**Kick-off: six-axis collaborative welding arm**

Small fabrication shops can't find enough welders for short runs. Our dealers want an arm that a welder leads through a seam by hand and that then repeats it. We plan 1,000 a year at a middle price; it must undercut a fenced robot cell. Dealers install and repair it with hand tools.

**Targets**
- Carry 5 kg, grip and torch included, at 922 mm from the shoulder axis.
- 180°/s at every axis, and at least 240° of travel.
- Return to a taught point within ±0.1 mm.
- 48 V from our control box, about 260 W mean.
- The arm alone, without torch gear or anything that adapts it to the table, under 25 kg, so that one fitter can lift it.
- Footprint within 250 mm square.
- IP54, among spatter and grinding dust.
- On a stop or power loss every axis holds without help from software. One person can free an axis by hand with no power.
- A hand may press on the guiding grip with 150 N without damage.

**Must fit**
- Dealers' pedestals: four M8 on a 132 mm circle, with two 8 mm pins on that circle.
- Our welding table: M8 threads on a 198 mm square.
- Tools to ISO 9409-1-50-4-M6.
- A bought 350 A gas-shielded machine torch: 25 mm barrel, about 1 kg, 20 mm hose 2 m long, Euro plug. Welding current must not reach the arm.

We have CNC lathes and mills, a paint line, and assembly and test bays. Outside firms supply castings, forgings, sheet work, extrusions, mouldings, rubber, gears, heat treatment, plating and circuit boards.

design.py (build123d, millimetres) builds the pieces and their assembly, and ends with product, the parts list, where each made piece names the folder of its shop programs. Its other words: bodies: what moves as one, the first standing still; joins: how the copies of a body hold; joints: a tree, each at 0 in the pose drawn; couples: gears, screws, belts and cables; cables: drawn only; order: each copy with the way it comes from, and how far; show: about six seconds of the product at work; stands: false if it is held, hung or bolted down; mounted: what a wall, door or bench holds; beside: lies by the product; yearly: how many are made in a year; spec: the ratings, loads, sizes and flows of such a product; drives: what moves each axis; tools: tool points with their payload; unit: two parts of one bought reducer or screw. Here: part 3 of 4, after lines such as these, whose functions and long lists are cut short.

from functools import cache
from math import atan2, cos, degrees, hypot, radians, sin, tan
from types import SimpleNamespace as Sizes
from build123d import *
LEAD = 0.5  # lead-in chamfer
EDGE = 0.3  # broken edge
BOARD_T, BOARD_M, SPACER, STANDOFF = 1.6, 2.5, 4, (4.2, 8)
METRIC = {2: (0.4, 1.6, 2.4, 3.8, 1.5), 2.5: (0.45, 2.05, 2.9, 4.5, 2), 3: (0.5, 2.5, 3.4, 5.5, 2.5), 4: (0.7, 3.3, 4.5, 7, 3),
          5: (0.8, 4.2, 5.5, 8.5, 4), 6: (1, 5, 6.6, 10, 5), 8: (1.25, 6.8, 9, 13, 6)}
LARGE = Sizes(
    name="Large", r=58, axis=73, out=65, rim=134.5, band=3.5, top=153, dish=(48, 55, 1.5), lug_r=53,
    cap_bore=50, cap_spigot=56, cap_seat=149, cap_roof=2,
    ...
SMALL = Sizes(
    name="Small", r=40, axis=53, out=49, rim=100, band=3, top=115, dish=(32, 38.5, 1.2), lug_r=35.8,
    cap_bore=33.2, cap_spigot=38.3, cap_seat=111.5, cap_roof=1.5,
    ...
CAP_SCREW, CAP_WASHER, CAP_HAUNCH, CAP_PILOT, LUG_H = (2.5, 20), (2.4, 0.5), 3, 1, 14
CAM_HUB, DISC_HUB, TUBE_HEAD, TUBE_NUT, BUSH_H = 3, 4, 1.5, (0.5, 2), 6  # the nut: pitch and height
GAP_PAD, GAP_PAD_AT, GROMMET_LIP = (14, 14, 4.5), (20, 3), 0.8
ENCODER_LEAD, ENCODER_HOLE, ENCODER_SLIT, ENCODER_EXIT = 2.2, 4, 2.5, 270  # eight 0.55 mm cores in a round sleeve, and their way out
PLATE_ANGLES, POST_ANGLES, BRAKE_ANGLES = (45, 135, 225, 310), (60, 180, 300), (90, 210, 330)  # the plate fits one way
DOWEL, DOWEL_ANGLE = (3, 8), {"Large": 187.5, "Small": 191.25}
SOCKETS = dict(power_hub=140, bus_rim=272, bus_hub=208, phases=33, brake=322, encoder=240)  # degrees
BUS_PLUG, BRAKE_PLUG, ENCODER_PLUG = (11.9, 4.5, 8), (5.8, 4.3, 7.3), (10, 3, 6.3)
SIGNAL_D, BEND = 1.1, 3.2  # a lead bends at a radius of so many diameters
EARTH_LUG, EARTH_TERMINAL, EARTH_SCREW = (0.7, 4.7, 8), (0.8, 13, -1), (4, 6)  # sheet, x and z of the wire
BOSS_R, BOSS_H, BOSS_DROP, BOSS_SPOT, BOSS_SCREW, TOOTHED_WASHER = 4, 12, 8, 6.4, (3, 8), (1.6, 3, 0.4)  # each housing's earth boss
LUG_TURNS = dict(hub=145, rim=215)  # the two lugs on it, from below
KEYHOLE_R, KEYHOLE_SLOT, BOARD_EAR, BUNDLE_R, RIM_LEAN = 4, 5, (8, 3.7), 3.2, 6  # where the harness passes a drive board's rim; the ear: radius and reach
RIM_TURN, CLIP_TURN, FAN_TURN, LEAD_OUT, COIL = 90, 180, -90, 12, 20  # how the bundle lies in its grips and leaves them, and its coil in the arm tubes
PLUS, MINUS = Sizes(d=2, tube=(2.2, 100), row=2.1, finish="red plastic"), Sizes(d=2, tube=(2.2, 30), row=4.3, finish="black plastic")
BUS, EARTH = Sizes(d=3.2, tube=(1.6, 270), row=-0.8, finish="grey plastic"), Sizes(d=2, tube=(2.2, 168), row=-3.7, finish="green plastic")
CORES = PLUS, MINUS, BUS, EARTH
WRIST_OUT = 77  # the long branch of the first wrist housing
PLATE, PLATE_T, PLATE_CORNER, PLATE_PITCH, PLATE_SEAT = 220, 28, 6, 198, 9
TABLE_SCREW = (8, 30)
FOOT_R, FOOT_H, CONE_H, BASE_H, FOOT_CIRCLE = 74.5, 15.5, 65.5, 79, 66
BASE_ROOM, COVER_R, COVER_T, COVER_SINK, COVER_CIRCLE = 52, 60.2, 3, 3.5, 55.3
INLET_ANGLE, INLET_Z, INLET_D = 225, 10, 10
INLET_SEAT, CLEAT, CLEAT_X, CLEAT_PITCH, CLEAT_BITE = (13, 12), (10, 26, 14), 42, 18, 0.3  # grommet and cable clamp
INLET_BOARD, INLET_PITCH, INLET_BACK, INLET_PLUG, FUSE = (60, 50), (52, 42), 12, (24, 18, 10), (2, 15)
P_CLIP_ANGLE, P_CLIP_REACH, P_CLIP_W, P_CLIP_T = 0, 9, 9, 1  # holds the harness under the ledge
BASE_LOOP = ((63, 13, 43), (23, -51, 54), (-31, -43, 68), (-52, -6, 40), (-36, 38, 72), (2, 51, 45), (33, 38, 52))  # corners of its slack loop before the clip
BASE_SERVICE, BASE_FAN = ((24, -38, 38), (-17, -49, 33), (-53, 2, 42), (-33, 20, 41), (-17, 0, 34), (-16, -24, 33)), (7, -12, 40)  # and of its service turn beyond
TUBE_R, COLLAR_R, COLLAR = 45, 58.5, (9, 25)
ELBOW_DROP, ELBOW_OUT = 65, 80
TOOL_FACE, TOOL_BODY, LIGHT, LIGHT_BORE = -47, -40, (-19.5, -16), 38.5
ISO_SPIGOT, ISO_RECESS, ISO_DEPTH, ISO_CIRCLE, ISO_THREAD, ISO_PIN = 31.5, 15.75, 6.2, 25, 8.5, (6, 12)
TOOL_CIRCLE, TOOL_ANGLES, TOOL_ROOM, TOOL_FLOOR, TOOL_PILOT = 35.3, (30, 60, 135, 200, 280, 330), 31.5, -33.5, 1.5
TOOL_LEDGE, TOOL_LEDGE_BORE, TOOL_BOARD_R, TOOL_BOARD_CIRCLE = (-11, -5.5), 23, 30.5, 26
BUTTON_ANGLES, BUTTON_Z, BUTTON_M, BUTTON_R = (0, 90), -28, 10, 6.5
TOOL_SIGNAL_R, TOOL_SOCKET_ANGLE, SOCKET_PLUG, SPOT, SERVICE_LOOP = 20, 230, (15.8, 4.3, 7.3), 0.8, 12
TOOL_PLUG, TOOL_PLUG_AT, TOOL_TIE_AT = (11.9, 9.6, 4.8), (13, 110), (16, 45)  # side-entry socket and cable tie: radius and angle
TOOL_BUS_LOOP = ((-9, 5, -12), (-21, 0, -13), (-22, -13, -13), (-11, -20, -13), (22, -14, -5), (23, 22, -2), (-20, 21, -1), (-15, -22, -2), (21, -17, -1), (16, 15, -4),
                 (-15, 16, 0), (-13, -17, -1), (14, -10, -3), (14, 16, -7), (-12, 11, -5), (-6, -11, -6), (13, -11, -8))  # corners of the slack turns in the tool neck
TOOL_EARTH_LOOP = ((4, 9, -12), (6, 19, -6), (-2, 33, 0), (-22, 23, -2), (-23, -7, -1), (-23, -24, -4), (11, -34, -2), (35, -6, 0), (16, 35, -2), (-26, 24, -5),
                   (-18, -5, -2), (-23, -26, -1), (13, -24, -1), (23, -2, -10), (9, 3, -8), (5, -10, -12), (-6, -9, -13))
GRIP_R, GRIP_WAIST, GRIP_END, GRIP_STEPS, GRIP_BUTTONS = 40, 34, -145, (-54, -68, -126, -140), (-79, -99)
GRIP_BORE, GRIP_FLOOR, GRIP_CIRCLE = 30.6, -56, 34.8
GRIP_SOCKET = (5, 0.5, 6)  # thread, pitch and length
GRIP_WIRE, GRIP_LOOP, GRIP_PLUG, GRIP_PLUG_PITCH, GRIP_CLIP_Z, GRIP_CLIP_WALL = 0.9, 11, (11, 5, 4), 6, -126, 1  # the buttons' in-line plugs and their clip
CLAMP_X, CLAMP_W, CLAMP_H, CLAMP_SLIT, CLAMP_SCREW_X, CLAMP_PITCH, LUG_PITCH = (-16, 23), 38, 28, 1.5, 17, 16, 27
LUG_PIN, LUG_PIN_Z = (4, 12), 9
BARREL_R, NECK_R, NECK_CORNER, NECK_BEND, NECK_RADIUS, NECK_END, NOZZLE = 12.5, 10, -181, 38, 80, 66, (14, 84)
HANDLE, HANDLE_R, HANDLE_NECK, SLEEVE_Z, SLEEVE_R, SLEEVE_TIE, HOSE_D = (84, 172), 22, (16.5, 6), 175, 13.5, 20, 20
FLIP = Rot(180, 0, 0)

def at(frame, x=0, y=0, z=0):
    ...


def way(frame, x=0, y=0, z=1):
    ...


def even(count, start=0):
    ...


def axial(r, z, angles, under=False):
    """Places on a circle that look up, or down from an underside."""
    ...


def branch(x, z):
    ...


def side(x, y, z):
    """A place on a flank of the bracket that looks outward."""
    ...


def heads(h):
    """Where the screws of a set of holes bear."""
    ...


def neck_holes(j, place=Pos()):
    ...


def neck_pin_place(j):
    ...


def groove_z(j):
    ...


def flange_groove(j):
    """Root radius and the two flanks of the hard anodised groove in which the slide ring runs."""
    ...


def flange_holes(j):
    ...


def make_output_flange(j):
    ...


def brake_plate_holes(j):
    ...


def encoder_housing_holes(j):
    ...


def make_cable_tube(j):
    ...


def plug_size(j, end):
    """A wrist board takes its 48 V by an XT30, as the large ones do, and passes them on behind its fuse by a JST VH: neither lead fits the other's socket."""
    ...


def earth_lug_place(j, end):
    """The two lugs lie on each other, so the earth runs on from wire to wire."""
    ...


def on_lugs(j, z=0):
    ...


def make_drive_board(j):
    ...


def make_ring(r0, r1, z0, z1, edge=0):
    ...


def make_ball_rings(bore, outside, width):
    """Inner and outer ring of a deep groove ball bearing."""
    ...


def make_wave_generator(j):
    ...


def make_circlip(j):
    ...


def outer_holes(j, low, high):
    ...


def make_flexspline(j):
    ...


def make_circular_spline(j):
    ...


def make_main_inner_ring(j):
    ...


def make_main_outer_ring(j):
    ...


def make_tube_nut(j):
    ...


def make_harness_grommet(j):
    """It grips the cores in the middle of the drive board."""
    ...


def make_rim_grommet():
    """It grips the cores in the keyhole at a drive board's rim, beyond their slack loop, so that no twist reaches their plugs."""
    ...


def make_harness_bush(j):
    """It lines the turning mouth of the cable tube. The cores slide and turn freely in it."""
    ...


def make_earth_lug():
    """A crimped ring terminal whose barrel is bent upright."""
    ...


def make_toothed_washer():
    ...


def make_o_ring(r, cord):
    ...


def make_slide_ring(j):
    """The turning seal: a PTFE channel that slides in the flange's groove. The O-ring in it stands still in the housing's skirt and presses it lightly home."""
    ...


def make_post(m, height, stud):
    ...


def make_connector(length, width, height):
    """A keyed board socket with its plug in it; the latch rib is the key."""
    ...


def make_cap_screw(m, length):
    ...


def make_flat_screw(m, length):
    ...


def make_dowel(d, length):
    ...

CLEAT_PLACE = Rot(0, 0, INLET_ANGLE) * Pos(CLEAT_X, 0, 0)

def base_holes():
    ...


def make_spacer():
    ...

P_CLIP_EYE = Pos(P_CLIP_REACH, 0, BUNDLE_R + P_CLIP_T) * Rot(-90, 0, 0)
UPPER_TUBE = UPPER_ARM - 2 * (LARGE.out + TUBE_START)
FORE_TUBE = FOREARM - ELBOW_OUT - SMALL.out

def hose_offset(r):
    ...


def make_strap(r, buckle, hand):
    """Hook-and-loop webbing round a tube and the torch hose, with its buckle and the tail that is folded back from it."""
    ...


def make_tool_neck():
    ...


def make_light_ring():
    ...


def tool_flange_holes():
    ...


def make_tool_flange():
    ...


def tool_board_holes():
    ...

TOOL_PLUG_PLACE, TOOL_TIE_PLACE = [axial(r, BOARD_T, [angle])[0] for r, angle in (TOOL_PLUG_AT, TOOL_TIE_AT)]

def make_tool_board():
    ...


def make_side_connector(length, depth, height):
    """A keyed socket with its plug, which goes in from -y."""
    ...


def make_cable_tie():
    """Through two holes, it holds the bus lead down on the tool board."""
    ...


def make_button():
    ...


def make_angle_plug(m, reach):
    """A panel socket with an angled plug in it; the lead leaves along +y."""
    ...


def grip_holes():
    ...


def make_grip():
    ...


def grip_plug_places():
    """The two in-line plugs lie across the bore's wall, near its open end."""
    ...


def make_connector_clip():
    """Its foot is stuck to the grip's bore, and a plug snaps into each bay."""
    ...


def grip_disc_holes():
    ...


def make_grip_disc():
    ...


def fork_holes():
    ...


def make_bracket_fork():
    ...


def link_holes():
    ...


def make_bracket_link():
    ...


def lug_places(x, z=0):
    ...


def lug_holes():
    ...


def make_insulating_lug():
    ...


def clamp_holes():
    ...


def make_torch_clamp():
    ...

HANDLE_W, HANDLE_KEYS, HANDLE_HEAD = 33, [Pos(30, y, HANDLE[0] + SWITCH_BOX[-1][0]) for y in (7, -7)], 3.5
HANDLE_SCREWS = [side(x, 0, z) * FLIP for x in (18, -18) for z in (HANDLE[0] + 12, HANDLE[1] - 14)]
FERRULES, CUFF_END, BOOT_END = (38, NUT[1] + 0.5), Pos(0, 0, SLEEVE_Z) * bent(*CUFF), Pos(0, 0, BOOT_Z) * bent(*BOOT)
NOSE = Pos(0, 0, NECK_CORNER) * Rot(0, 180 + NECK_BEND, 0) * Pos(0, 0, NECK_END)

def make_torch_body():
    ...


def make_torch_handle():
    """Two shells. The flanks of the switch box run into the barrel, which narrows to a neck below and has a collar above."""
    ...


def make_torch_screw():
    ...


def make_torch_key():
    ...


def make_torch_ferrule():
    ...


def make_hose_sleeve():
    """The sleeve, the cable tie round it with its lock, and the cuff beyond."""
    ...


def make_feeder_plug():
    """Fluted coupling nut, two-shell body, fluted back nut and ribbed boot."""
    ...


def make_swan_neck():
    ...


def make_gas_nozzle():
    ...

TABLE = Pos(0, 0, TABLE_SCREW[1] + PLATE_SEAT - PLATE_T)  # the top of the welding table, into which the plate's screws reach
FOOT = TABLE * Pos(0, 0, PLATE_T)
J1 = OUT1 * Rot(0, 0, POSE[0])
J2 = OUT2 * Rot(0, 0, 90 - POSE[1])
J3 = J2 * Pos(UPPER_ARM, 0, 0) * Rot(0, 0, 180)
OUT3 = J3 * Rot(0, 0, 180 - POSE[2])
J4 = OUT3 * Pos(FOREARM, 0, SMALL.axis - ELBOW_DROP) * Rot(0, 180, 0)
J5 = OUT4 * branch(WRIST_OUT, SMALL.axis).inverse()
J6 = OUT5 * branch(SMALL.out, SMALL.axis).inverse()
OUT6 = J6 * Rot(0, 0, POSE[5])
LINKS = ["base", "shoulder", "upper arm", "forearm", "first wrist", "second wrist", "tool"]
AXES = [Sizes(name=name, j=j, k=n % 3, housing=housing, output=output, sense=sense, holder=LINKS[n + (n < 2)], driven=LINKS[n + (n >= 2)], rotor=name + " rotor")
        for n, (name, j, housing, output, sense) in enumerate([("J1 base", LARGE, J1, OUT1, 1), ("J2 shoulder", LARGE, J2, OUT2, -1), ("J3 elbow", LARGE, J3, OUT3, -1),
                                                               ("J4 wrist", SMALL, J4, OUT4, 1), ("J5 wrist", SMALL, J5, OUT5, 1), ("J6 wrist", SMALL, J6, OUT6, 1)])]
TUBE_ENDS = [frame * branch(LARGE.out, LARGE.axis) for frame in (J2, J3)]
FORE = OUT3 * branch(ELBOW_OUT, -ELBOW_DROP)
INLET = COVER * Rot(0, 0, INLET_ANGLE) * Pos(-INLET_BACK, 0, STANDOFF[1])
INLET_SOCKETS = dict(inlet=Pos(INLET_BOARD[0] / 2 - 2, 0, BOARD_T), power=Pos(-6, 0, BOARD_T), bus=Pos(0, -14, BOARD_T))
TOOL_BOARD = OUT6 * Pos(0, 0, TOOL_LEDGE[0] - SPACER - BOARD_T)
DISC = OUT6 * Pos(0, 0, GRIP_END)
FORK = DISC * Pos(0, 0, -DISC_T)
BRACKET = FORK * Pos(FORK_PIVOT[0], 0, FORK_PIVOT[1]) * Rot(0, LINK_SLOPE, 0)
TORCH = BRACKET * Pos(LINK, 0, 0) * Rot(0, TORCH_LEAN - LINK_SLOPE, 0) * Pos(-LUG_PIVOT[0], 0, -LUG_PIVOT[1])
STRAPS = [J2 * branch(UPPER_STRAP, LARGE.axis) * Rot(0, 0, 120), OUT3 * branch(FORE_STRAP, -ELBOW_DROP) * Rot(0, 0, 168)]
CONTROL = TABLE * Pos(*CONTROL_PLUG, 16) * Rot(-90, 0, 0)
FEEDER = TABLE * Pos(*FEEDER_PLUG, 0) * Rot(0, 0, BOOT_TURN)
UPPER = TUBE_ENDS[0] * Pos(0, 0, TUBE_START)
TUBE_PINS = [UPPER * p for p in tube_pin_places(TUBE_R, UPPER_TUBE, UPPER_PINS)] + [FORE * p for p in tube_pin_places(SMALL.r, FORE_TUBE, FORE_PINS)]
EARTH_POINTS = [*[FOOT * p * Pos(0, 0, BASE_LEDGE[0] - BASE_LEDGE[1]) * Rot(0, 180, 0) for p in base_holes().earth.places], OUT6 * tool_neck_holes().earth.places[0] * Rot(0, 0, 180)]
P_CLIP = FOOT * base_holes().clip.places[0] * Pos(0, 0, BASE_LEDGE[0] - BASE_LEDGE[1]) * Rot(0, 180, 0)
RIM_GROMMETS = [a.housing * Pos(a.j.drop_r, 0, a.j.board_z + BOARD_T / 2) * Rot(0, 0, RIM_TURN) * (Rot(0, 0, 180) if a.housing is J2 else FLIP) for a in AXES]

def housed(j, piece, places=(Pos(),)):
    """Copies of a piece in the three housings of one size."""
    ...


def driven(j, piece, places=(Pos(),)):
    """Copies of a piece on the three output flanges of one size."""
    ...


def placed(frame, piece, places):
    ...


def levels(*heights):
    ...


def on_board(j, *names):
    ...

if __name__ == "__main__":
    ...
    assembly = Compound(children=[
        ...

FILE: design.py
        *housed(SMALL, make_ring(SMALL.tail[0] + 1.3, SMALL.hood_bore - 0.1, SMALL.ring_top + 0.4, SMALL.hood_roof, EDGE)),  # Small encoder head
        *driven(SMALL, make_ball_rings(*SMALL.tail)[0], levels(SMALL.hood_top - SMALL.tail[2])),  # Small tube bearing inner
        *housed(SMALL, make_ball_rings(*SMALL.tail)[1], levels(SMALL.hood_top - SMALL.tail[2])),  # Small tube bearing outer
        *driven(SMALL, make_tube_nut(SMALL), levels(SMALL.hood_top)),  # Small tube nut
        *housed(SMALL, make_wave_generator(SMALL)),  # Small wave generator
        *housed(SMALL, make_circlip(SMALL)),  # Small circlip
        *housed(SMALL, make_flexspline(SMALL)),  # Small flexspline
        *driven(SMALL, make_circular_spline(SMALL)),  # Small circular spline
        *housed(SMALL, make_o_ring(SMALL.flex_seal, SMALL.gear_cord), levels(SMALL.case[0] - SMALL.gear_cord / 4)),  # Small case O-ring
        *driven(SMALL, make_o_ring(SMALL.spline_seal, SMALL.gear_cord), levels(SMALL.spline[0] + SMALL.gear_cord / 4)),  # Small flange O-ring
        *driven(SMALL, make_main_inner_ring(SMALL)),  # Small main bearing inner
        *housed(SMALL, make_main_outer_ring(SMALL)),  # Small main bearing outer
        *housed(SMALL, make_cap_screw(SMALL.m, SMALL.outer_screw), heads(outer_holes(SMALL, *SMALL.outer))),  # Small gear screw
        *driven(SMALL, make_output_flange(SMALL)),  # Small output flange
        *driven(SMALL, make_cap_screw(SMALL.m, SMALL.spline_screw), heads(flange_holes(SMALL).spline)),  # Small output screw
        *driven(SMALL, make_flat_screw(SMALL.m, SMALL.neck_screw), heads(neck_holes(SMALL))),  # Small neck screw
        *driven(SMALL, make_dowel(*DOWEL), [neck_pin_place(SMALL)]),  # Neck dowel
        *housed(SMALL, make_slide_ring(SMALL)),  # Small slide ring
        *housed(SMALL, make_o_ring(SMALL.bore - SMALL.cord, SMALL.cord), levels(groove_z(SMALL))),  # Small joint seal
        *driven(SMALL, make_cable_tube(SMALL)),  # Small cable tube
        *housed(SMALL, make_post(BOARD_M, SMALL.board_z - SMALL.plate[1], 4), brake_plate_holes(SMALL).post.places),  # Small board post
        *housed(SMALL, make_drive_board(SMALL), levels(SMALL.board_z)),  # Small drive board
        *housed(SMALL, make_cap_screw(BOARD_M, 6), axial(SMALL.post_r, SMALL.board_z + BOARD_T, POST_ANGLES)),  # Small board screw
        *housed(SMALL, make_earth_lug(), [earth_lug_place(SMALL, end) for end in LUG_TURNS]),  # Earth lug
        *housed(SMALL, make_toothed_washer(), on_lugs(SMALL)),  # Toothed washer
        *housed(SMALL, make_cap_screw(*BOSS_SCREW), on_lugs(SMALL, TOOTHED_WASHER[2])),  # Joint earth screw
        *housed(SMALL, make_harness_grommet(SMALL), levels(SMALL.board_z)),  # Small harness grommet
        *housed(SMALL, make_harness_bush(SMALL), levels(SMALL.flange_floor[0] - TUBE_HEAD)),  # Small harness bush
        *housed(SMALL, make_connector(*LARGE.power), on_board(SMALL, "power_rim")),  # Small feed connector
        *housed(SMALL, make_connector(*SMALL.power), on_board(SMALL, "power_hub")),  # Small power connector
        *housed(SMALL, make_connector(*SMALL.phases), on_board(SMALL, "phases")),  # Small phase connector
        *housed(SMALL, make_connector(*BUS_PLUG), on_board(SMALL, "bus_rim", "bus_hub")),  # Bus connector
        *housed(SMALL, make_connector(*BRAKE_PLUG), on_board(SMALL, "brake")),  # Two-pin connector
        *housed(SMALL, make_connector(*ENCODER_PLUG), on_board(SMALL, "encoder")),  # Signal connector
        *placed(Pos(), make_dowel(*DOWEL), [end * neck_pin_place(LARGE) for end in TUBE_ENDS]),  # Neck dowel
        *placed(Pos(), make_rim_grommet(), RIM_GROMMETS),  # Rim grommet
        INLET * INLET_SOCKETS["power"] * make_connector(*LARGE.power),  # Large power connector
        INLET * INLET_SOCKETS["bus"] * make_connector(*BUS_PLUG),  # Bus connector
        OUT6 * make_tool_neck(),  # Tool neck-1
        OUT6 * make_light_ring(),  # Light ring-1
        OUT6 * make_tool_flange(),  # Tool flange-1
        *placed(OUT6, make_cap_screw(3, 20), heads(tool_flange_holes().neck)),  # Tool flange screw
        TOOL_BOARD * make_tool_board(),  # Tool board-1
        *placed(TOOL_BOARD * Pos(0, 0, BOARD_T + SPACER), make_spacer(), tool_board_holes().places),  # Board spacer
        *placed(TOOL_BOARD, make_cap_screw(3, 10), heads(tool_board_holes())),  # Tool board screw
        TOOL_BOARD * TOOL_PLUG_PLACE * make_side_connector(*TOOL_PLUG),  # Tool connector-1
        TOOL_BOARD * TOOL_TIE_PLACE * make_cable_tie(),  # Cable tie-1
        *placed(TOOL_BOARD, make_connector(*BRAKE_PLUG), axial(TOOL_SIGNAL_R, 0, BUTTON_ANGLES, True)),  # Two-pin connector
        TOOL_BOARD * axial(TOOL_SIGNAL_R, 0, [TOOL_SOCKET_ANGLE], True)[0] * make_connector(*SOCKET_PLUG),  # Socket connector-1
        *placed(OUT6, make_button(), heads(tool_flange_holes().button) + heads(grip_holes().button)),  # Button
        OUT6 * heads(tool_flange_holes().socket)[0] * make_angle_plug(BUTTON_M, 10),  # Tool socket-1
        OUT6 * make_grip(),  # Grip-1
        OUT6 * heads(grip_holes().gland)[0] * Rot(0, 0, 180) * make_angle_plug(*GRIP_SOCKET[::2]),  # Grip socket-1
        OUT6 * make_connector_clip(),  # Connector clip-1
        *placed(OUT6, make_side_connector(GRIP_PLUG[1], GRIP_PLUG[0], GRIP_PLUG[2]), grip_plug_places()),  # Grip connector
        *placed(OUT6, make_cap_screw(6, 16), axial(ISO_CIRCLE, GRIP_FLOOR, even(4, 45), True)),  # Grip screw
        OUT6 * Pos(-ISO_CIRCLE, 0, TOOL_FACE - ISO_PIN[1] / 2) * make_dowel(*ISO_PIN),  # Grip dowel-1
        DISC * make_grip_disc(),  # Grip disc-1
        *placed(DISC, make_cap_screw(3, 12), heads(grip_disc_holes().grip)),  # Disc screw
        FORK * make_bracket_fork(),  # Bracket fork-1
        *placed(DISC, make_cap_screw(6, 25), heads(grip_disc_holes().fork)),  # Fork screw
        BRACKET * make_bracket_link(),  # Bracket link-1
        FORK * fork_holes().far.places[0] * make_cap_screw(8, 30),  # Link screw-1
        BRACKET * link_holes().far.places[0] * make_cap_screw(8, 30),  # Link screw-2
        TORCH * make_insulating_lug(),  # Insulating lug-1
        TORCH * make_torch_clamp(),  # Torch clamp-1
        *placed(TORCH, make_cap_screw(4, 16), heads(lug_holes().clamp)),  # Block screw
        *placed(TORCH, make_dowel(*LUG_PIN), lug_places(CLAMP_X[0] + LUG_PIN[1] / 2, LUG_PIN_Z)),  # Block dowel
        *placed(TORCH, make_cap_screw(4, 25), heads(clamp_holes().near)),  # Clamp screw
        TORCH * make_torch_body(),  # Torch body-1
        TORCH * make_torch_handle(),  # Torch housing-1
        *placed(TORCH, make_torch_screw(), HANDLE_SCREWS),  # Torch screw
        *placed(TORCH, make_torch_key(), HANDLE_KEYS),  # Torch key
        *placed(TORCH, make_torch_ferrule(), levels(*FERRULES)),  # Torch ferrule
        TORCH * make_hose_sleeve(),  # Hose sleeve-1
        TORCH * make_swan_neck(),  # Swan neck-1
        TORCH * NOSE * make_ring(0, NECK_R + 0.3, 0, NOZZLE[0], EDGE),  # Nozzle insulator-1
        TORCH * NOSE * make_gas_nozzle(),  # Gas nozzle-1
        FEEDER * make_feeder_plug(),  # Feeder plug-1
        STRAPS[0] * make_strap(TUBE_R, -70, -1),  # Upper arm strap-1
        STRAPS[1] * make_strap(SMALL.r, -131, -1),  # Forearm strap-1
    ])


# ---------------------------------------------------------------- the product
def copies(name, count, first=1):
    return [f"{name}-{n}" for n in range(first, first + count)]


def of(a, name, count=1):
    """The copies of a piece that belong to one axis; a name with a capital is shared by both sizes."""
    if name[0].isupper():
        return copies(name, count, (a.k + 3 * (a.j is SMALL)) * count + 1)
    return copies(f"{a.j.name} {name}", count, a.k * count + 1)


def one(a, name):
    return of(a, name)[0]


def made(name, material, finish):
    return {name: {"folder": name.lower().replace(" ", "_"), "material": material, "finish": finish}}


def bought(name, material, finish, grams, **more):
    return {"bought": name, "material": material, "finish": finish, "grams": grams, **more}


def screw(m, length, standard="ISO4762", finish="blackened steel"):
    """Every screw is set with medium thread locker, but for the earth screws, the two that clamp the bracket's pivots and the two that clamp the torch."""
    return {"bought": f"{standard} M{m}x{length}", "finish": finish}


def o_ring(r, cord):
    return {"bought": f"ORING {2 * r:g}x{cord}", "material": "rubber NBR"}


def move(angles, seconds, **more):
    return {"move": {a.name: angle for a, angle in zip(AXES, angles)}, "seconds": seconds, **more}


def thread(male, d, pitch, place, length):
    return {"male": male, "d": d, "pitch": pitch, "from": at(place), "to": at(place, z=-length)}


BAR, CAST, STEEL, NYLON = "aluminium 6061-T6", "aluminium A356", "alloy steel 42CrMo4", "PA6"  # the castings are heat treated to T6 before they are machined
WHITE, BLACK, BRIGHT = "#efeeea paint", "#141416 anodised", "aluminium"
XT30_PLUG = "XT30 connector, socket and keyed plug, 15 A, 30 A peak"
SHELLS = [*copies("Large housing", 3), "Forearm housing-1", "First wrist housing-1", "Second wrist housing-1"]

def joint_pieces(j, size, motor, brake, bearings, plugs, grams):
    n, m, g = j.name, j.plate_m, Sizes(**grams)
    gear = f"strain wave reducer SHG-{size}-100-2SO, size {size}, 100:1, with crossed roller bearing, cam bored to order"
    encoder = f"dual absolute magnetic ring encoder kit, {2 * j.hood_bore:g} mm, 3.3 V"
    pieces = {
        "web screw": screw(j.m, j.web_screw), "gear screw": screw(j.m, j.outer_screw), "output screw": screw(j.m, j.spline_screw),
        "neck screw": screw(j.m, j.neck_screw, "ISO10642"), "plate screw": screw(m, j.plate_screw), "brake screw": screw(m, j.brake_screw), "board screw": screw(BOARD_M, 6),
        "stator": bought(motor, "electrical steel M270-35A", "copper", g.stator), "rotor": bought(motor, STEEL, "steel", g.rotor),
        "shaft bearing inner": {"bought": bearings[0]}, "shaft bearing outer": {"bought": bearings[0]},
        "tube bearing inner": bought(bearings[1], "bearing steel 100Cr6", "steel", g.tail / 3), "tube bearing outer": bought(bearings[1], "bearing steel 100Cr6", "steel", 2 * g.tail / 3),
        "wave washer": bought(f"bearing preload wave washer {2 * j.bearing[1]:g} mm, free height 2, fitted 1", "spring steel", "steel", round(j.bearing[1] / 30, 1)),
        "lip seal": bought(f"shaft lip seal {2 * j.bearing[0]:g} x {2 * j.seal[0]:g} x {j.seal[1]} NBR", "rubber NBR", "black rubber", 2),
        "nose seal": bought(f"shaft lip seal {2 * j.nose_r} x {2 * j.nose_seal[0]} x {j.nose_seal[1]} NBR", "rubber NBR", "black rubber", 1.5),
        "harness grommet": bought(f"split grommet for a {2 * j.board_bore:g} mm hole, for four cores", "rubber NBR", "black rubber", round(j.board_bore ** 2 / 50, 1)),
        "harness bush": bought(f"flanged plastic bush {2 * j.bush_bore:g} x {2 * j.tube[0]:g} x {BUSH_H}", "acetal (POM)", "white plastic", round(j.tube[0] ** 2 / 120, 1)),
        "motor grommet": bought(f"split grommet for a {j.lead_hole} mm hole", "rubber NBR", "black rubber", 0.1), "encoder grommet": bought(f"split grommet for a {ENCODER_HOLE} mm hole and a {ENCODER_LEAD} mm lead, {j.brake_r - j.hood_bore - 1.5:g} long", "rubber NBR", "black rubber", 0.08),
        "joint seal": o_ring(j.bore - j.cord, j.cord), "case O-ring": o_ring(j.flex_seal, j.gear_cord), "flange O-ring": o_ring(j.spline_seal, j.gear_cord),
        "slide ring": bought(f"PTFE channel seal for a {2 * flange_groove(j)[0]:g} mm track and a {j.cord} mm O-ring", "PTFE", "grey plastic", round(j.bore * j.cord / 55, 1), flexible=True),
        "circlip": bought(f"circlip DIN 471 {round(2 * j.stub_r)} x {j.clip[1]}", "spring steel", "blackened steel", round(j.stub_r ** 2 / 85, 1), flexible=True),
        "tube nut": bought(f"slotted ring nut M{2 * j.tail[0]:g} x {TUBE_NUT[0]}, {TUBE_NUT[1]} high", "stainless steel 303", "stainless steel", round(j.tail[0] / 5, 1),
                           threads=[thread(False, 2 * j.tail[0], TUBE_NUT[0], FLIP, TUBE_NUT[1])]),
        "brake": bought(brake, "mild steel S235", "zinc steel", g.brake), "brake disc": bought(brake, "mild steel S235", "blackened steel", g.disc),
        "brake release": bought(brake, "mild steel S235", "zinc steel", g.release),
        "encoder head": bought(encoder, "FR4", "green plastic", g.ring / 2), "motor encoder ring": bought("magnetic encoder ring, motor side, " + f"{2 * j.nose_r:g} mm bore", "stainless steel 430", "blackened steel", g.ring),
        "output encoder ring": bought("magnetic encoder ring, output side, " + f"{2 * j.tail[0]:g} mm bore", "stainless steel 430", "blackened steel", g.ring / 3),
        "wave generator": bought(gear, STEEL, "steel", g.wave), "flexspline": bought(gear, STEEL, "steel", g.flex), "circular spline": bought(gear, "ductile iron", "steel", g.spline),
        "main bearing outer": bought(gear, "bearing steel 100Cr6", "steel", g.outer),
        "main bearing inner": bought(gear, "bearing steel 100Cr6", "steel", g.inner, threads=[thread(False, j.m, METRIC[j.m][0], p, 2 * j.m) for p in axial(j.spline_circle, j.spline[1], even(j.out_count), True)]),
        "board post": bought(f"hexagon standoff M{BOARD_M} x {j.board_z - j.plate[1]:g}, male and female", "brass C360", "brass", 3,
                             threads=[thread(True, BOARD_M, METRIC[BOARD_M][0], Pos(), 4), thread(False, BOARD_M, METRIC[BOARD_M][0], Pos(0, 0, j.board_z - j.plate[1]), 6)]),
        "power connector": bought(plugs[0], NYLON, "yellow plastic" if plugs[0] == XT30_PLUG else "white plastic", 2), "phase connector": bought(plugs[1], NYLON, "white plastic", 2)}
    pieces = {f"{n} {name}": piece for name, piece in pieces.items()}
    for name, material, finish in [("cap", BAR, WHITE), ("cap gasket", "silicone", "#e8561e plastic"), ("motor case", BAR, BRIGHT), ("motor shaft", STEEL, "steel"), ("brake plate", BAR, BRIGHT),
                                   ("encoder housing", BAR, BRIGHT), ("output flange", BAR, BRIGHT), ("cable tube", BAR, BRIGHT), ("drive board", "FR4", "green plastic")]:
        pieces |= made(f"{n} {name}", material, finish)
    return pieces


def joint_bodies(a):
    j = a.j
    single = ["cap", "cap gasket", "motor case", "Case dowel", "stator", "wave washer", "lip seal", "brake plate", "brake", "brake release", "encoder housing", "encoder head", "tube bearing outer",
              "Rim grommet", "Toothed washer", "Joint earth screw",
              "motor grommet", "encoder grommet", "harness grommet", "joint seal", "slide ring", "case O-ring", "flexspline", "main bearing outer", "drive board", "phase connector", "Two-pin connector", "Signal connector"]
    held = [(name, 1) for name in single] + [("Cap screw", 4), ("Sealing washer", 4), ("Gap pad", len(gap_pads(a))), ("web screw", j.count), ("gear screw", j.count), ("shaft bearing outer", 2), ("plate screw", 4),
                                             ("brake screw", 3), ("board post", 3), ("board screw", 3), ("Earth lug", 2), *power_connectors(j), ("Bus connector", 2)]
    turning = [(name, 1) for name in ("output encoder ring", "tube bearing inner", "circular spline", "main bearing inner", "output flange", "flange O-ring", "Neck dowel",
                                      "nose seal", "cable tube", "tube nut", "harness bush")]
    spinning = [(name, 1) for name in ("motor shaft", "rotor", "brake disc", "motor encoder ring", "wave generator", "circlip")]
    return {body: [c for name, count in names for c in of(a, name, count)]
            for body, names in ((a.holder, held), (a.driven, turning + [("output screw", j.out_count), ("neck screw", j.out_count)]), (a.rotor, spinning + [("shaft bearing inner", 2)]))}


def joint_joins(a):
    """Flats drive the wave generator and the brake's hub. No bond shuts the module: with the tube nut and the screws out, encoder, brake, flange and gear come off."""
    pairs = [("stator", "motor case", "glue"), ("rotor", "motor shaft", "glue"), ("wave generator", "motor shaft", "press"), ("circlip", "motor shaft", "snap"),
             ("motor encoder ring", "motor shaft", "press"), ("cable tube", "output flange", "glue"),
             ("encoder head", "encoder housing", "glue"), ("tube bearing outer", "encoder housing", "glue"), ("slide ring", "joint seal", "press"),
             ("nose seal", "output flange", "press"), ("Neck dowel", "output flange", "press"), ("harness grommet", "drive board", "press"), ("harness bush", "cable tube", "press"),
             ("lip seal", "motor case", "press"), ("Case dowel", "motor case", "press"), ("motor grommet", "brake plate", "press"), ("encoder grommet", "encoder housing", "press"),
             ("Rim grommet", "drive board", "press")]
    return ([[one(a, p), one(a, q), how] for p, q, how in pairs] + [[ring, one(a, "motor shaft"), "press"] for ring in of(a, "shaft bearing inner", 2)]
            + [[of(a, "shaft bearing outer", 2)[1], one(a, "brake plate"), "glue"]]  # cures under the wave washer's preload
            + [[one(a, "joint seal"), SHELLS[AXES.index(a)], "press"]]
            + [[pad, one(a, "encoder housing"), "glue"] for pad in gap_pads(a)] + [[c, one(a, "drive board"), "solder"] for c in connectors(a)])


def gap_pads(a):
    return of(a, "Gap pad") if a.j is LARGE else []


def power_connectors(j):
    return [("power connector", 2)] if j is LARGE else [("feed connector", 1), ("power connector", 1)]


def connectors(a):
    return [c for kind in power_connectors(a.j) for c in of(a, *kind)] + of(a, "Bus connector", 2) + [one(a, name) for name in ("phase connector", "Two-pin connector", "Signal connector")]


# ---- order of assembly
def put(names, frame=None, travel=0):
    """A step: the copies come along the z axis of a frame, from below if the travel is negative."""
    names = [names] if isinstance(names, str) else names
    return {"put": names, "from": way(frame, z=1 if travel > 0 else -1), "travel": abs(travel)} if frame else {"put": names}


def group(name, *steps):
    return {"group": name, "steps": list(steps)}


def each(names, frame, places, travel=30):
    return [put(name, frame * place, travel) for name, place in zip(names, places)]


def module_steps(a):
    """A joint module is built and run in on the bench, and its length of harness is threaded through it.
    The wrist's tubes pass the crimped contacts, which are then latched into their plugs, while the XT30 stays at the far end; the earth's lugs are crimped on, and all is rung through, still on the bench."""
    j, f, far = a.j, a.housing, a.j.top
    inner, outer = of(a, "shaft bearing inner", 2), of(a, "shaft bearing outer", 2)
    above, below = (lambda name, count=1: put(of(a, name, count), f, far)), (lambda name, count=1: put(of(a, name, count), f, -far))
    return [
        group(a.name + " shaft", put(of(a, "motor shaft")), above("rotor"), put([inner[0], outer[0]], f, -far), put([inner[1], outer[1]], f, far)),
        group(a.name + " encoder", put(of(a, "encoder housing")), below("encoder head"), *each(of(a, "encoder grommet"), f, encoder_housing_holes(j).lead.places)),
        group(a.name + " board", put(of(a, "drive board")), put(connectors(a), f, 30)),
        group(a.name + " flange", put(of(a, "output flange")), put(of(a, "Neck dowel"), a.output * neck_pin_place(j), 20), above("slide ring"), above("joint seal"), above("nose seal")),
        group(a.name + " module", put(of(a, "motor case")), above("Case dowel"), above("stator"), put(f"@{a.name} shaft", f, far), below("lip seal"), above("wave washer"),
              above("brake plate"), above("plate screw", 4), above("motor grommet"), put(of(a, "brake") + of(a, "brake disc") + of(a, "brake release"), f, far), above("motor encoder ring"),
              below("case O-ring"), put([one(a, name) for name in ("wave generator", "flexspline", "main bearing outer", "main bearing inner", "circular spline")], f, -far),
              below("gear screw", j.count), below("circlip"), below("flange O-ring"), put(f"@{a.name} flange", f, -far), below("output screw", j.out_count), below("cable tube"),
              above("output encoder ring"), put(f"@{a.name} encoder", f, far), above("brake screw", 3), put(of(a, "tube bearing inner") + of(a, "tube bearing outer"), f, far),
              above("tube nut"), above("board post", 3), *[put(pad, f, 20) for pad in gap_pads(a)], below("harness bush"))]


def neck_steps(a):
    """The module goes into the neck that it drives, while the radial screws are still in the open. They lie outside the joint seal, so the register is wetted with flange sealant.
    Its leads go in first, with the joint at mid-range and the cores untwisted, and their slack is laid in a loop."""
    return [put(f"@{a.name} module", a.housing, 60), *each(of(a, "neck screw", a.j.out_count), a.output, heads(neck_holes(a.j)))]


def web_step(a):
    return put(of(a, "web screw", a.j.count), a.housing, 100)


def closing_steps(a):
    """Once both lengths of harness stand out of the open housing: the board goes over them, the earth is screwed down, all leads are plugged in from above, and the cap is closed."""
    names = [f"@{a.name} board", of(a, "board screw", 3), of(a, "harness grommet"), of(a, "Rim grommet"), *of(a, "Earth lug", 2), of(a, "Toothed washer"), of(a, "Joint earth screw"),
             of(a, "cap gasket"), of(a, "cap"), of(a, "Sealing washer", 4), of(a, "Cap screw", 4)]
    return [put(n, a.housing, 100) for n in names]


def tube_end_group(name, k):
    end, screws = TUBE_ENDS[k], copies("Tube screw", LARGE.out_count, k * LARGE.out_count + 1)
    return [group(name + " tube end", put(f"Tube end-{k + 1}"), put(f"Neck dowel-{k + 7}", end * neck_pin_place(LARGE), 20)),
            group(name + " housing", put(SHELLS[k + 1]), put(f"@{name} tube end", end, 40), *each(screws, end, heads(neck_holes(LARGE))))]


def pin_steps(first, count):
    """The cross pins go in while the epoxy is wet."""
    return [put(f"Tube pin-{n}", TUBE_PINS[n - 1], 20) for n in range(first, first + count)]


A1, A2, A3, A4, A5, A6 = AXES
TUBE_SCREWS = copies("Tube screw", 2 * LARGE.out_count)
ORDER = [
    *[step for a in AXES for step in module_steps(a)],
    group("inlet board", put("Inlet board-1"), put(["Inlet connector-1", "Large power connector-7", "Bus connector-13"], FOOT, 30)),
    group("base cover", put("Base cover-1"), put(copies("Inlet standoff", 6), FOOT, -20), put("@inlet board", FOOT, 30), put(copies("Inlet screw", 4), FOOT, 30),
          put("Cable clamp-1", FOOT, 30), put(copies("Cable clamp screw", 2), FOOT, 30)),
    # J1 comes before the base is shut. Its harness is clipped and earthed from below, and its service turn reaches the cover as this lies beside the foot.
    # The supply cable is pushed through the foot, plugged and clamped on the open cover, and drawn back as this closes.
    # The base cover and the tool flange are bedded in neutral silicone, which does not craze the light ring.
    group("foot", put("Base-1"), put("Cable grommet-1", base_holes().inlet.places[0], 30), *neck_steps(A1),
          put([*copies("Earth terminal", 2), "Harness clip-1"], FOOT, -80), put([*copies("Earth screw", 2), "Clip screw-1"], FOOT, -80),
          put("@base cover", FOOT, -40), put(copies("Cover screw", 4), FOOT, -30)),
    group("tool board", put("Tool board-1"), put(["Tool connector-1", *copies("Board spacer", 3)], OUT6, 20), put([*copies("Two-pin connector", 2, 7), "Socket connector-1"], OUT6, -20),
          {"put": ["Cable tie-1"], "in_place": "tied"}),
    # The plugs of buttons and socket pass their M10 holes end first. Their leads are long enough to be plugged in with the flange held beside the neck.
    group("tool flange", put("Tool flange-1"), *each(copies("Button", 2), OUT6, tool_flange_holes().button.places), *each(["Tool socket-1"], OUT6, tool_flange_holes().socket.places)),
    # The earth's loop reaches the tool neck as this lies beside J6. The bus lead's loop then hangs out of the neck, and is plugged and tied on the loose board.
    group("tool neck", put("Tool neck-1"), put("Earth terminal-3", OUT6, 30), put("Earth screw-3", OUT6, 30), *neck_steps(A6)),
    group("tool end", put("@tool neck"), put("@tool board", OUT6, -40), put(copies("Tool board screw", 3), OUT6, -30), put("Light ring-1", OUT6, -30), put("@tool flange", OUT6, -30),
          put(copies("Tool flange screw", 6), OUT6, -40)),
    group("second wrist", put("Second wrist housing-1"), put("@tool end", J6, -130), web_step(A6), *neck_steps(A5), *closing_steps(A6)),
    group("first wrist", put("First wrist housing-1"), *neck_steps(A4), put("@second wrist", J5, -130), web_step(A5), *closing_steps(A5)),
    group("forearm", put("Elbow-1"), put("Forearm tube-1", FORE, 50), put("Forearm housing-1", FORE, 50), *pin_steps(9, 4), *neck_steps(A3)),
    *tube_end_group("shoulder", 0), *tube_end_group("elbow", 1),
    # Both rubber collars are threaded on to the middle of the tube before it is bonded, and slid home over pins and screws last. The length of harness from J2 to J3 is then laid in.
    group("upper arm", put("@shoulder housing"), put("Upper arm tube-1", TUBE_ENDS[0], 50), put("@elbow housing", TUBE_ENDS[0], 50), *pin_steps(1, 8),
          *[{"put": [collar], "in_place": "threaded"} for collar in copies("Collar", 2)]),
    # Buttons and socket are screwed in with their leads loose. The buttons' plugs pass their M10 holes; the socket's crimped contacts pass its drilling,
    # and are latched into their housings outside the open end, where the plugs are joined.
    group("grip", put("Grip-1"), put("Grip dowel-1", OUT6, 20), put("Connector clip-1", OUT6, -40), *each(copies("Button", 2, 3), OUT6, grip_holes().button.places),
          *each(["Grip socket-1"], OUT6, grip_holes().gland.places),
          *[{"put": [plug], "path": [way(OUT6, -15, 0, 0), way(OUT6, z=-40)]} for plug in copies("Grip connector", 2)]),
    group("fork", put("Grip disc-1"), put("Bracket fork-1", DISC, -30), put(copies("Fork screw", 2), DISC, 40)),
    group("clamp", put("Torch clamp-1"), put(copies("Block dowel", 2), TORCH * lug_places(0)[0], 30), put("Insulating lug-1", TORCH * lug_places(0)[0], 30), put(copies("Block screw", 2), TORCH * lug_places(0)[0], 60)),
    put("Adapter plate-1"), put(copies("Table screw", 4), FOOT, 50), put(copies("Base dowel", 2), FOOT, 30), put("@foot", FOOT, 40), put(copies("Base screw", 4), FOOT, 110),
    put("Large housing-1", J1, 160), web_step(A1), *neck_steps(A2), *closing_steps(A1),
    put("@upper arm", J2, 160), web_step(A2), *closing_steps(A2),
    put("@forearm", J3, -160), web_step(A3), *closing_steps(A3),
    put("@first wrist", J4, -130), web_step(A4), *closing_steps(A4),
    put("@grip", OUT6, -30), put(copies("Grip screw", 4), OUT6, -120),
    put("@fork", DISC, -30), put(copies("Disc screw", 6), DISC, -50),
    put("Bracket link-1", BRACKET * branch(0, 0), 50), put("Link screw-1", FORK * side(0, -1, 0), 50),
    put("@clamp", TORCH * branch(0, 0), 50), put("Link screw-2", FORK * side(0, -1, 0), 50),
    put(["Torch body-1", "Torch housing-1", "Hose sleeve-1", "Torch ferrule-1", *copies("Torch screw", 4), *copies("Torch key", 2)], TORCH, 70), put(copies("Clamp screw", 2), TORCH * side(0, 1, 0), 50),
    put("Torch ferrule-2", TORCH, -25), put(["Swan neck-1", "Nozzle insulator-1", "Gas nozzle-1"], TORCH, -25),
    {"put": ["Upper arm strap-1"], "in_place": "wound"}, {"put": ["Forearm strap-1"], "in_place": "wound"},
    put("Feeder plug-1", FOOT, 30), put("Control box plug-1", FOOT, 30)]


# ---- cables
def arc(corner, u, v, reach):
    """Start, crown and end, with their directions, of the arc that rounds a corner from direction u to v."""
    crown = corner + (v - u).normalized() * reach * tan(radians(u.get_angle(v)) / 4)
    return [(corner - u * reach, u), (crown, (u + v).normalized()), (corner + v * reach, v)]


def rounded(d, corners):
    """Stations (body, point, direction) along corners (body, point), each rounded to a little over three diameters."""
    through = [[corners[0][0], corners[0][1], (corners[1][1] - corners[0][1]).normalized()]]
    for (_, a), (body, b), (_, c) in zip(corners, corners[1:], corners[2:]):
        u, v = (b - a).normalized(), (c - b).normalized()
        half = radians(u.get_angle(v)) / 2
        through += [[body, *station] for station in ([(b, (u + v).normalized())] if half < 0.15 else arc(b, u, v, BEND * d * tan(half)))]
    return [*through, [corners[-1][0], corners[-1][1], (corners[-1][1] - corners[-2][1]).normalized()]]


def cable(d, finish, corners):
    return {"d": d, "finish": finish, "through": rounded(d, corners)}


def backward(stations):
    return [[body, point, -direction] for body, point, direction in stations[::-1]]


def curve(start, points, end, lead=LEAD_OUT):
    """Points and directions from one place to another, along -z of both. Each corner on the way is rounded as widely as its sides allow."""
    corners = [at(start, z=lead), at(start, z=-lead), *points, at(end, z=lead), at(end, z=-lead)]
    sides = [b - a for a, b in zip(corners, corners[1:])]
    arcs = [arc(corner, u.normalized(), v.normalized(), min(u.length, v.length) / 2 - LEAD) for corner, u, v in zip(corners[1:], sides, sides[1:])]
    return [(at(start), way(start, z=-1)), *sum(arcs, []), (at(end), way(end, z=-1))]


def bundle(start, line, end):
    """The bundle's cross sections along a line. Its twist, from the grip at the start to that at the end, spreads evenly."""
    sections, run = [Plane(start)], [0]
    for point, direction in line:
        last = sections[-1]
        x = last.x_dir + (last.z_dir - direction) * (last.x_dir.dot(direction) / (1 - last.z_dir.dot(direction)))
        sections.append(Plane(point, x, -direction))
        run.append(run[-1] + (point - last.origin).length)
    x = way(end, 1, 0, 0)
    twist = degrees(atan2(x.dot(sections[-1].y_dir), x.dot(sections[-1].x_dir)))
    return [section.location * Rot(0, 0, twist * s / run[-1]) for section, s in zip(sections[1:], run[1:])]


def in_bundle(core, section, z=0):
    return at(section * Rot(0, 0, core.tube[1]), core.tube[0], 0, z)


def along(core, body, sections):
    return [[body, in_bundle(core, section), way(section, z=-1)] for section in sections]


def plug_top(j, core, power, bus):
    """Where a core leaves the power plug or the bus plug."""
    _, pitch, _, x = j.power_pins
    return at(bus, z=BUS_PLUG[2]) if core is BUS else at(power, x, pitch / 2 * (1 if core is PLUS else -1), j.power[2])


def from_socket(a, core, end, *spots):
    """A core rises out of its plug or lug, and arches over the board to where it goes down. The earth from the rim passes over the others."""
    j = a.j
    start = at(earth_lug_place(j, end), EARTH_LUG[1], 0, EARTH_LUG[2]) if core is EARTH else plug_top(plug_size(j, end), core, *on_board(j, "power_" + end, "bus_" + end))
    loft = start.Z + BEND * core.d + 0.1 + 1.7 * core.d * (core is EARTH and end == "rim")
    return [(a.holder, at(a.housing, *p)) for p in (start, *[(x, y, loft) for x, y in ((start.X, start.Y), *spots)])]


def hub_grommet(a):
    return a.housing * Pos(0, 0, a.j.board_z - GROMMET_LIP)


def tube_mouth(a):
    return a.housing * Pos(0, 0, a.j.flange_floor[0] - TUBE_HEAD)


def rim_grommet(a, z=0):
    return RIM_GROMMETS[AXES.index(a)] * Pos(0, 0, z)


def to_hub(a, core):
    """From the hub socket to the grommet in the board's middle."""
    x, y, _ = in_bundle(core, Pos())
    return rounded(core.d, from_socket(a, core, "hub", (x, y)) + [(a.holder, in_bundle(core, hub_grommet(a)))])


def to_rim(a, core):
    """From the rim socket to the grommet in the board's rim."""
    grip = in_bundle(core, rim_grommet(a))
    spots = [(0, -2 * a.j.board_bore)] * (core is EARTH) + [(at(a.housing.inverse(), *grip).X - RIM_LEAN, core.row)]
    return rounded(core.d, from_socket(a, core, "rim", *spots) + [(a.holder, grip + way(a.housing, z=4)), (a.holder, grip)])


def into_branch(a, b, straight=0):
    """From the hub of one joint, loose through its tube and round the slack loop in the branch of the next, to the rim of that one's board."""
    loop = [at(b.housing, b.j.out - depth, y, b.j.axis + z) for depth, y, z in b.j.loop]
    return bundle(hub_grommet(a), curve(tube_mouth(a) * Pos(0, 0, -straight), loop, rim_grommet(b, BOARD_T)), rim_grommet(b))


def terminal_end(k, beyond=0):
    return at(EARTH_POINTS[k], EARTH_TERMINAL[1] + beyond, 0, EARTH_TERMINAL[2])


def base_length():
    """From J1 round the slack loop to the clip. There the earth leaves for its screw, and the other cores make a service turn down to the inlet board."""
    clip, fan = P_CLIP * P_CLIP_EYE * Rot(0, 0, CLIP_TURN), FOOT * Pos(*BASE_FAN) * Rot(90, 0, FAN_TURN)
    enter, leave = [clip * Pos(0, 0, way * P_CLIP_W / 2) for way in (1, -1)]
    slack = bundle(hub_grommet(A1), curve(tube_mouth(A1), [at(FOOT, *p) for p in BASE_LOOP], enter), clip)
    service = bundle(clip, curve(leave, [at(FOOT, *p) for p in BASE_SERVICE], fan), fan)
    for core in CORES:
        if core is EARTH:
            turn, corners = [], [in_bundle(core, leave), in_bundle(core, leave, -8), terminal_end(1, 15), terminal_end(1)]
        else:
            plug, start = plug_top(LARGE, core, INLET * INLET_SOCKETS["power"], INLET * INLET_SOCKETS["bus"]), in_bundle(core, fan)
            turn, corners = service[:-1], [start, in_bundle(core, fan, -4), Vector(plug.X, plug.Y, start.Z), plug]
        yield core, to_hub(A1, core) + along(core, "base", slack + turn) + rounded(core.d, [("base", p) for p in corners])


def arm_lengths():
    """From board to board. In the two long links the slack lies in two long turns."""
    def coil(frame, length):
        return [at(frame * Rot(0, 0, 90 * k), COIL, 0, length * (k + 0.5) / 8) for k in range(8)]

    upper = [at(TUBE_ENDS[0]), *coil(UPPER, UPPER_TUBE), at(TUBE_ENDS[1])]
    fore = [at(OUT3, ELBOW_OUT / 4, 0, 15 - ELBOW_DROP), *coil(FORE, FORE_TUBE), at(J4, SMALL.out, 0, SMALL.axis)]
    lengths = [(to_hub, A2, A1, into_branch(A2, A1)),
               (to_rim, A2, A3, bundle(rim_grommet(A2), curve(rim_grommet(A2, -BOARD_T), upper, rim_grommet(A3, BOARD_T)), rim_grommet(A3))),
               (to_hub, A3, A4, bundle(hub_grommet(A3), curve(tube_mouth(A3), fore, rim_grommet(A4, BOARD_T)), rim_grommet(A4))),
               (to_hub, A4, A5, into_branch(A4, A5, WRIST_OUT - SMALL.out)),
               (to_hub, A5, A6, into_branch(A5, A6))]
    return [(core, start(a, core) + along(core, b.holder, sections) + backward(to_rim(b, core))) for start, a, b, sections in lengths for core in CORES]


def tool_length():
    """Only the bus lead and the earth pass J6. Each lies in slack turns in the tool neck."""
    tie = TOOL_BOARD * TOOL_TIE_PLACE * Pos(0, 0, BUS.d / 2) * Rot(90, 0, 0)
    plug = TOOL_BOARD * TOOL_PLUG_PLACE * Pos(0, -TOOL_PLUG[1] / 2, TOOL_PLUG[2] / 2)
    lug = EARTH_POINTS[2] * branch(*EARTH_TERMINAL[1:])
    for core, loop, grip, beyond in ((BUS, TOOL_BUS_LOOP, tie, [(at(plug), way(plug, 0, 1, 0))]), (EARTH, TOOL_EARTH_LOOP, lug, [])):
        line = curve(tube_mouth(A6) * Pos(in_bundle(core, Pos())), [at(OUT6, *p) for p in loop], grip, LEAD_OUT / 2)
        yield core, to_hub(A6, core) + [["tool", *station] for station in line + beyond]


def joint_leads(a):
    """Motor phases, brake coil and encoder: each comes up past the drive board's rim and arches into its socket."""
    j, top = a.j, a.j.board_z + BOARD_T
    riser, d, (_, pitch, _, x) = j.board_r + 1.5, j.motor_wire, j.phase_pins

    def lead(name, d, finish, points, pin, height, lean=1):
        loft, (x, y, _) = top + height + BEND * d + 0.1, points[-1]
        points = [*points, (lean * x, lean * y, loft), (*pin, loft), (*pin, top + height)]
        return cable(d, finish, [(a.holder, at(a.housing * Rot(0, 0, SOCKETS[name]), *p)) for p in points])

    def phase(k):
        r, y, row = j.lead_r + d * (0.6 - 0.9 * abs(k)), 0.52 * d * k, 1.1 * d * k
        return [(r, y, j.stack[1] + j.winding[2]), (r, y, j.plate[1] + 5), (riser, row, j.board_z - 5), (riser, row, top + 1), (j.cap_bore - d / 2 - 0.5, row, j.rim - 3)]

    out, level = Rot(0, 0, ENCODER_EXIT - SOCKETS["encoder"]), j.hood_roof - BOARD_T / 2
    encoder = [tuple(at(out, r, 0, level)) for r in (j.hood_bore - 0.1, riser + 1.5)]
    return [*[lead("phases", d, "blue plastic", phase(k), (j.phases_r + x, k * pitch), j.phases[2]) for k in (-1, 0, 1)],
            lead("brake", SIGNAL_D, "yellow plastic", [(j.brake_r, 0, j.brake_top - 3), (riser, 0, j.brake_top - 3)], (j.signal_r, 0), BRAKE_PLUG[2]),
            lead("encoder", ENCODER_LEAD, "white plastic", encoder, (j.signal_r, 0), ENCODER_PLUG[2], j.board_r / (riser + 1.5))]


def tool_leads():
    back, under, loop = SMALL.r - SPOT - 10, TOOL_LEDGE[0] - SPACER - BOARD_T, SERVICE_LOOP
    leads = []
    for k, (angle, plug) in enumerate([*[(a, BRAKE_PLUG) for a in BUTTON_ANGLES], (TOOL_SOCKET_ANGLE, SOCKET_PLUG)]):
        z = TOOL_FLOOR + 1 + 1.5 * k  # 90 mm of each lead lie in a loop on the flange's floor
        points = ((back, 0, BUTTON_Z), (back - 4, 0, BUTTON_Z), (loop, -loop / 2, z), (-loop, -loop / 2, z), (-loop, loop, z), (TOOL_SIGNAL_R, loop, z),
                  (TOOL_SIGNAL_R, 0, z), (TOOL_SIGNAL_R, 0, under - plug[2]))
        leads.append(cable(SIGNAL_D, "white plastic", [("tool", at(OUT6 * Rot(0, 0, angle), *p)) for p in points]))
    socket, gland = OUT6 * heads(tool_flange_holes().socket)[0], OUT6 * heads(grip_holes().gland)[0]
    leads.append({"d": 3, "finish": "black rubber", "through": [["tool", at(socket, 0, 10, 6.5), way(socket, 0, 1, 0)], ["tool", at(gland, 0, -10, 6.5), way(gland, 0, 1, 0)]]})
    return leads


def grip_leads():
    """Two wires from each button and two from the socket meet at an in-line plug. Their loops let it be drawn well out of the grip's open end."""
    gland, back, r = heads(grip_holes().gland)[0], GRIP_WAIST - SPOT - 10, GRIP_LOOP
    for z, s, place in zip(GRIP_BUTTONS, (1, -1), grip_plug_places()):
        x, _, level = at(place, z=GRIP_PLUG[2] / 2)
        for pin in (0.6, -0.6):
            lane, end = 1.2 * s + pin, level + pin
            inner = at(gland, 0.6 * s, pin, SPOT - GRIP_R - 2 * lane)
            button = [(back, pin, z), (lane - r, pin, z), (lane - r, r + lane, end), (x, r + lane, end), (x, GRIP_PLUG[0] / 2, end)]
            socket = [at(gland, 0.6 * s, pin, -GRIP_SOCKET[2]), inner, (inner.X, inner.Y, GRIP_FLOOR - 8 + lane), (r, lane - r, GRIP_BUTTONS[0] + lane), (lane - r, lane - r, GRIP_BUTTONS[0] + lane),
                      (lane - r, lane - r, end), (x, lane - r, end), (x, -GRIP_PLUG[0] / 2, end)]
            yield from [cable(GRIP_WIRE, "white plastic", [("tool", at(OUT6, *p)) for p in points]) for points in (button, socket)]


HARNESS = [{"d": core.d, "finish": core.finish, "through": stations} for core, stations in (*base_length(), *arm_lengths(), *tool_length())]
SUPPLY_CABLE = {"d": INLET_D, "finish": "black rubber", "through": [
    ["base", at(INLET * INLET_SOCKETS["inlet"], INLET_PLUG[0] / 2, 0, 4), way(INLET, 1, 0, 0)],
    *[["base", at(FOOT * Rot(0, 0, INLET_ANGLE), r, 0, INLET_Z), way(INLET, 1, 0, 0)] for r in (BASE_ROOM, FOOT_R + 4)],
    ["base", at(TABLE, -76, -125, PLATE_T + 6), [-0.1, -1, -0.12]], ["base", at(TABLE, -115, -205, 16), [-0.7, -0.7, -0.1]], ["base", at(CONTROL, z=70), [0, -1, 0]]]}
SUPPLY_EARTH = cable(EARTH.d, EARTH.finish, [("base", p) for p in (at(FOOT * CLEAT_PLACE, -CLEAT[0] + 2, 0, INLET_Z + INLET_D / 2), terminal_end(0, 15), terminal_end(0))])
TORCH_HOSE = {"d": HOSE_D, "finish": "black rubber", "through": [
    ["tool", at(TORCH * CUFF_END), way(TORCH * CUFF_END)], ["forearm", at(TABLE, -433, 96, 574), [0.9, -0.4, -0.05]], ["forearm", at(TABLE, -317, 39, 514), [0.7, 0.1, -0.75]],
    ["forearm", at(STRAPS[1], hose_offset(SMALL.r)), way(STRAPS[1], z=-1)], ["forearm", at(TABLE, -97, 117, 523), [0.75, 0.4, -0.55]],
    ["upper arm", at(TABLE, -40, 272, 500), [-0.25, 0.65, 0.7]], ["upper arm", at(TABLE, 61, 350, 560), [0.85, 0, -0.55]], ["upper arm", at(TABLE, 92, 221, 439), [-0.45, -0.55, -0.7]],
    ["upper arm", at(STRAPS[0], hose_offset(TUBE_R)), way(STRAPS[0], z=-1)],
    ["shoulder", at(TABLE, 75, 224, 181), [0.2, 0.6, -0.8]], ["base", at(TABLE, 220, 319, 50), [0.95, -0.25, -0.15]],  # the bight behind the shoulder
    ["base", at(TABLE, 304, 171, 151), [-0.15, -0.45, 0.9]], ["base", at(FEEDER * BOOT_END), way(FEEDER * BOOT_END, z=-1)]]}

BODIES = {name: [] for name in LINKS} | {
    "shoulder": ["Large housing-1"],
    "upper arm": ["Large housing-2", "Large housing-3", "Upper arm tube-1", "Upper arm strap-1", *copies("Tube end", 2), *copies("Collar", 2), *TUBE_SCREWS, *copies("Neck dowel", 2, 7), *copies("Tube pin", 8)],
    "forearm": ["Elbow-1", "Forearm tube-1", "Forearm housing-1", "Forearm strap-1", *copies("Tube pin", 4, 9)],
    "first wrist": ["First wrist housing-1"],
    "second wrist": ["Second wrist housing-1"],
    "tool": [*[name + "-1" for name in ("Tool neck", "Light ring", "Tool flange", "Tool board", "Tool connector", "Tool socket", "Grip", "Grip socket", "Grip dowel", "Grip disc",
                                        "Bracket fork", "Bracket link", "Insulating lug", "Torch clamp", "Torch body", "Torch housing", "Hose sleeve",
                                        "Swan neck", "Nozzle insulator", "Gas nozzle")],
             *copies("Tool flange screw", 6), *copies("Tool board screw", 3), *copies("Board spacer", 3), *copies("Two-pin connector", 2, 7), "Socket connector-1", *copies("Button", 4), *copies("Grip screw", 4),
             *copies("Disc screw", 6), *copies("Fork screw", 2), *copies("Link screw", 2), *copies("Block screw", 2), *copies("Clamp screw", 2), *copies("Torch ferrule", 2), *copies("Torch screw", 4), *copies("Torch key", 2),
             *copies("Block dowel", 2), "Earth terminal-3", "Earth screw-3", "Cable tie-1", "Connector clip-1", *copies("Grip connector", 2)]}
for axis in AXES:
    for link, names in joint_bodies(axis).items():
        BODIES.setdefault(link, []).extend(names)

TORCH_UNIT, NECK_UNIT = "MIG machine torch 350 A, air cooled, 2 m hose", "swan neck 350 A with contact tip and gas nozzle"

product = {
    "name": "Six-axis collaborative welding robot arm",
    "yearly": 1000,
    "pieces": {
        **made("Adapter plate", "mild steel S235", "blackened steel"), **made("Base", BAR, BRIGHT), **made("Base cover", "aluminium 5052-H32", BRIGHT),
        **made("Inlet board", "FR4", "green plastic"), **made("Large housing", CAST, WHITE), **made("Tube end", BAR, BRIGHT), **made("Collar", "rubber EPDM", "#9a9ca4 plastic"),
        **made("Upper arm tube", BAR, WHITE), **made("Elbow", CAST, WHITE), **made("Forearm tube", BAR, WHITE), **made("Forearm housing", CAST, WHITE),
        **made("First wrist housing", CAST, WHITE), **made("Second wrist housing", CAST, WHITE), **made("Tool neck", BAR, BRIGHT), **made("Light ring", "PC", "#c8f5dc plastic"),
        **made("Tool flange", BAR, BRIGHT), **made("Tool board", "FR4", "green plastic"), **made("Grip", BAR, BLACK), **made("Grip disc", BAR, BLACK), **made("Bracket fork", BAR, BLACK),
        **made("Bracket link", BAR, BLACK), **made("Insulating lug", "phenolic laminate", "black plastic"), **made("Torch clamp", BAR, BLACK),
        **joint_pieces(LARGE, 25, "frameless servo motor 76 x 24, 48 V 550 W, 1.8 N m rated, 5 N m peak", "spring-applied holding brake 24 V 7 W, 2 N m, with hand release",
                       ("BEARING 6805", "ball bearing 6703, 17 x 23 x 4"), (XT30_PLUG, "MR30 connector, 3 pins, socket and keyed plug, 15 A, 30 A peak"),
                       dict(stator=500, rotor=185, brake=255, disc=24, release=10, ring=20, tail=4.2, wave=130, flex=110, spline=180, inner=430, outer=460)),
        **joint_pieces(SMALL, 14, "frameless servo motor 50 x 12, 48 V 100 W, 0.32 N m rated, 0.95 N m peak", "spring-applied holding brake 24 V 4 W, 0.3 N m, with hand release",
                       ("BEARING 6802", "ball bearing 6700, 10 x 15 x 3"), ("JST VH connector, 2 pins, socket and keyed plug, 10 A", "JST VH connector, 3 pins, socket and keyed plug, 10 A"),
                       dict(stator=115, rotor=42, brake=70, disc=8, release=4, ring=6, tail=1.5, wave=30, flex=35, spline=38, inner=125, outer=130)),
        "Table screw": screw(*TABLE_SCREW), "Base screw": screw(8, 30), "Cover screw": screw(3, 8, "ISO10642"), "Inlet screw": screw(3, 8), "Cap screw": screw(*CAP_SCREW, finish="stainless steel"),
        "Tube screw": screw(LARGE.m, LARGE.neck_screw, "ISO10642"), "Tool flange screw": screw(3, 20), "Tool board screw": screw(3, 10), "Grip screw": screw(6, 16),
        "Disc screw": screw(3, 12), "Fork screw": screw(6, 25), "Link screw": screw(8, 30), "Block screw": screw(4, 16), "Clamp screw": screw(4, 25),

        "Base dowel": {"bought": "ISO2338 8x16"}, "Case dowel": {"bought": "ISO2338 3x8"}, "Grip dowel": {"bought": "ISO2338 6x12"},
        "Neck dowel": {"bought": "ISO2338 3x8"}, "Block dowel": {"bought": "ISO2338 4x12"}, "Tube pin": {"bought": "ISO2338 4x8", "finish": WHITE},  # the cross pins' ends are touched up with paint
        "Cable clamp screw": screw(3, 16), "Earth screw": screw(*EARTH_SCREW, finish="zinc steel"),
        "Earth terminal": bought("crimped ring terminal M4, 1.5 mm2, toothed, tinned", "copper", "zinc steel", 0.7),
        "Earth lug": bought(f"crimped ring terminal M{BOSS_SCREW[0]}, 1.5 mm2, bent 90 degrees, tinned", "copper", "zinc steel", 0.4),
        "Joint earth screw": screw(*BOSS_SCREW, finish="zinc steel"), "Toothed washer": bought("toothed lock washer DIN 6797 A 3.2", "spring steel", "zinc steel", 0.05),
        "Rim grommet": bought(f"split grommet for an {2 * KEYHOLE_R} mm hole, for four cores", "rubber NBR", "black rubber", 0.2),
        "Harness clip": bought("rubber-lined P-clip for a 6 mm bundle, M4", "galvanised steel DX51D", "zinc steel", 2), "Clip screw": screw(*EARTH_SCREW, finish="zinc steel"),
        "Cable tie": bought("cable tie 2.5 x 100", NYLON, "black plastic", 0.15),
        "Grip connector": bought("PicoBlade in-line connector, 2 pins, socket and keyed plug, 1 A", NYLON, "white plastic", 0.2),
        "Connector clip": bought("self-adhesive clip for two in-line connectors", NYLON, "black plastic", 0.5),
        "Inlet standoff": {"bought": f"STANDOFF M3x{STANDOFF[1]}"}, "Sealing washer": bought("soft aluminium sealing washer 2.5 x 4.8 x 0.5", "aluminium 1050-H14", BRIGHT, 0.02),
        "Gap pad": bought("self-adhesive thermal gap pad 14 x 14 x 4.5, 5 W/m K", "silicone", "grey plastic", 2.5),
        "Board spacer": bought(f"solder-on spacer 6 x 3.2 x {SPACER}, tinned", "brass C360", "brass", 0.6),
        "Cable grommet": bought("sleeve grommet for a 13 mm hole and a 10 mm cable", "rubber NBR", "black rubber", 1),
        "Cable clamp": bought("two-screw strain relief clamp for a 10 mm cable", BAR, BRIGHT, 7),
